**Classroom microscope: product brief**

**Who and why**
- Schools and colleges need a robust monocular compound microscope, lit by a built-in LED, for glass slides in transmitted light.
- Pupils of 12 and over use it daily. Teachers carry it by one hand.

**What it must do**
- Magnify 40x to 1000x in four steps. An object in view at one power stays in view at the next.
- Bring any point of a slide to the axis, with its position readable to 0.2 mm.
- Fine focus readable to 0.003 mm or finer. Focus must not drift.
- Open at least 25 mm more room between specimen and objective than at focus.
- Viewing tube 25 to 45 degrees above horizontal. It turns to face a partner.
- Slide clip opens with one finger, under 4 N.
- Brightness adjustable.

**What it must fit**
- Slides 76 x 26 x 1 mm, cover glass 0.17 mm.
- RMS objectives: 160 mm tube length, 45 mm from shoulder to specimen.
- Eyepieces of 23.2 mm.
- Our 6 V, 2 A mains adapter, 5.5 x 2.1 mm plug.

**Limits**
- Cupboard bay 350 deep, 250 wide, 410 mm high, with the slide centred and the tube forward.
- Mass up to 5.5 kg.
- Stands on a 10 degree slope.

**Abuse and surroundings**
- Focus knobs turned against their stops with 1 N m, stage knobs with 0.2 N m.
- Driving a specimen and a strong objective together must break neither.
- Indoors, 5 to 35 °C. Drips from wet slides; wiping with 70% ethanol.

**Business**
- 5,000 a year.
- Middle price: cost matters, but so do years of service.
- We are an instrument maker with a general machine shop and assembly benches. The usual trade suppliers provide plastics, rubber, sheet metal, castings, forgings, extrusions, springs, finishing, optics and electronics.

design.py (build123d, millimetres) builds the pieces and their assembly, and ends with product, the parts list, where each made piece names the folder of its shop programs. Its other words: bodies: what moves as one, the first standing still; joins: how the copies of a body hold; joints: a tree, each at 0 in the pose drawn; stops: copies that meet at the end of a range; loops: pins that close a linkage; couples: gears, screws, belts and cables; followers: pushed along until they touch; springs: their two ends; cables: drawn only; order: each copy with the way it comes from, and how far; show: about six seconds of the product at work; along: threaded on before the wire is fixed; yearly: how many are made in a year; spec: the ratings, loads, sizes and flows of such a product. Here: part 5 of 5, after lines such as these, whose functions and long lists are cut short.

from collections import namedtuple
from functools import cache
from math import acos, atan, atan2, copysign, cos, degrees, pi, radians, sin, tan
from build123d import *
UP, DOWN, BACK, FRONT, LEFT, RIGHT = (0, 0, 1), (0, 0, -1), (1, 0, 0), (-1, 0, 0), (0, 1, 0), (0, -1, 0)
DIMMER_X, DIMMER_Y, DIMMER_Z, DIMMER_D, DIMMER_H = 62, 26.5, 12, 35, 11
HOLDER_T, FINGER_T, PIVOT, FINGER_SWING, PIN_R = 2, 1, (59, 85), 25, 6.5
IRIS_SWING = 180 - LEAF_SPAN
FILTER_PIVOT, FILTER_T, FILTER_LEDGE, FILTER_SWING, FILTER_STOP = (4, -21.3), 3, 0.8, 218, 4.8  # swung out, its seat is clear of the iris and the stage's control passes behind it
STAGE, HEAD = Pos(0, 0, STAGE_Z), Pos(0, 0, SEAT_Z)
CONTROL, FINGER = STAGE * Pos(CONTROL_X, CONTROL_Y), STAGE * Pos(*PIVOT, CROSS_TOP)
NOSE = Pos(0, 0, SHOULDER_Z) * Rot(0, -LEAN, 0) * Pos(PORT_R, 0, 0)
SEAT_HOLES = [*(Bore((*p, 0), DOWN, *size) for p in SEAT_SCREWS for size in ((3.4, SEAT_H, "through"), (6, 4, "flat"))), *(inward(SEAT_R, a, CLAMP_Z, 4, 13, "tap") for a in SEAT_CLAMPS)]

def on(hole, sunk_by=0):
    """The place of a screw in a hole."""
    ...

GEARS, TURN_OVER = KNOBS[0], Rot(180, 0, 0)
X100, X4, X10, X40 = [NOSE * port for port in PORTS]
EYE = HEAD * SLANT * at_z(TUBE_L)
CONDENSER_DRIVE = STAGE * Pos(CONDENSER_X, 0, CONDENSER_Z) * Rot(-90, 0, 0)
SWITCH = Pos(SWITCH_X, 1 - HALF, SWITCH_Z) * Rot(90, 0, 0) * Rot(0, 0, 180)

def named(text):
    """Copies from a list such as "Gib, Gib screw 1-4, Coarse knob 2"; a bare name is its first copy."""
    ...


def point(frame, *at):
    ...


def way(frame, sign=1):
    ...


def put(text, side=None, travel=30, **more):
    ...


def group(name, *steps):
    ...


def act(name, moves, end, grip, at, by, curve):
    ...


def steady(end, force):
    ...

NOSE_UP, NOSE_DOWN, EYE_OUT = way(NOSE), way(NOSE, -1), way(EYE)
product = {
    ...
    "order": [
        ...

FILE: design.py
        group("objective 4", put("Short barrel"), put("Large doublet 2", way(X4)), put("Objective mount 4", way(X4))), put("@objective 4", way(X4, -1), 8),
        group("seat", put("Head seat"), *(put(f"Head rest screw {n}", way(on(h))) for n, h in enumerate(SEAT_HOLES[-2:], 1))), put("@seat", UP), put("Seat screw 1-3", UP),
        group("head", put("Head base"), put("Prism", UP), put("Head cover", UP, 50), put("Head screw 1-4", DOWN), put("Eyepiece tube", EYE_OUT)),
        put("@head", path=[[0, -3.1, 0], [0, 0, 20]]), put("Head clamp screw", RIGHT),
        group("eyepiece", put("Eyepiece barrel"), *(put(text, EYE_OUT, 35) for text in ("Field lens", "Eyepiece spacer", "Eye lens", "Eye cap"))), put("@eyepiece", EYE_OUT),
    ],
    "show": [{"move": {"switch": 20}, "seconds": 0.3}, {"light": True, "seconds": 0.2}, {"move": {"dimmer": 200, "finger": FINGER_SWING}, "seconds": 0.7},
             {"move": {"finger": 0, "turret": -90}, "seconds": 1}, {"move": {"coarse": 285}, "seconds": 1.5}, {"move": {"fine": 360, "iris": -30}, "seconds": 0.8},
             {"move": {"fore knob": -215, "cross knob": -240}, "seconds": 1.2}, {"move": {"turret": -180}, "seconds": 0.8}],
    "spec": {
        "volts": 6, "watts": 5, "grams": 4700, "size": [311, 218, 366], "range_c": [5, 35], "meets": ["ethanol"],
        "wetted": named("Oil front lens, Oil cell"),  # by immersion oil only: the sample stays under its cover glass
        "mates": [["Objective mount-1", "RMS objective"], ["Turret-1", "RMS nosepiece"]],
        "work": [{"drive": "coarse", "by": "hand", "out": "lift", "travel": 30}, {"drive": "fore knob", "by": "finger", "out": "fore", "travel": 53},
                 {"drive": "cross knob", "by": "finger", "out": "cross", "travel": 76}],
        "acts": [
            act("key press", "switch", 20, "Switch rocker-1", point(SWITCH, 6, 0, 4.4), ["Switch housing-1"], [[0, 0], [8, 3], [12, -1], [20, 3]]),
            act("turn up the dimmer", "dimmer", 300, "Dimmer wheel-1", [DIMMER_X, DIMMER_Y + DIMMER_D / 2, DIMMER_Z + 5], ["Potentiometer body-1", "grease"], steady(300, 12)),
            act("open the slide finger", "finger", FINGER_SWING, "Finger-1", point(FINGER, -18, 18, 6), ["Finger spring-1"], [[0, 1.5], [FINGER_SWING, 2.7]]),  # newtons at the tab
            act("change objective", "turret", -90, "Turret-1", point(NOSE, -31.2, 0, 9.5), [named("Detent ball, Turret"), "Detent spring-1", "Turret washer-1"], [[0, 0], [-1, 170], [-5, 35], [-85, 35], [-88, -50], [-90, 0]]),
            act("focus coarsely", "coarse", 285, "Coarse knob-1", point(GEARS, 0, 28.4, 70), ["Tension washer-1", "grease"], steady(285, 240)),
            act("focus finely", "fine", 360, "Dial knob-1", point(GEARS, 0, 15.5, 98), ["Fine washer-1", "Fine washer-2", "grease"], steady(360, 22)),
            act("scan fore and aft", "fore knob", -300, "Fore knob-1", point(CONTROL, 0, -14.5, -47), ["Fore washer-1", "grease"], steady(-300, 45)),
            act("scan sideways", "cross knob", -700, "Cross knob-1", point(CONTROL, 0, -13, -68), ["Cross washer-1", "grease"], steady(-700, 25)),
            act("lower the condenser", "condenser knob", -130, "Condenser knob-1", point(CONDENSER_DRIVE, 0, 5.8, 44), ["Condenser washer-1", "grease"], steady(-130, 30)),
            act("close the iris", "iris", IRIS_SWING, "Iris ring-1", point(STAGE, -31, 0, -29), ["grease"], steady(IRIS_SWING, 18)),
            act("swing out the filter ring", "filter", FILTER_SWING, "Filter ring-1", point(STAGE, -1.3, 19.3, -32.8), ["Filter washer-1"], steady(FILTER_SWING, 0.3)),
            act("draw the eyepiece", "eyepiece", 25, "Eyepiece barrel-1", point(EYE, 0, -15, 12), [named("Eyepiece barrel, Eyepiece tube")], steady(25, 0.3)),
        ],
    },
}
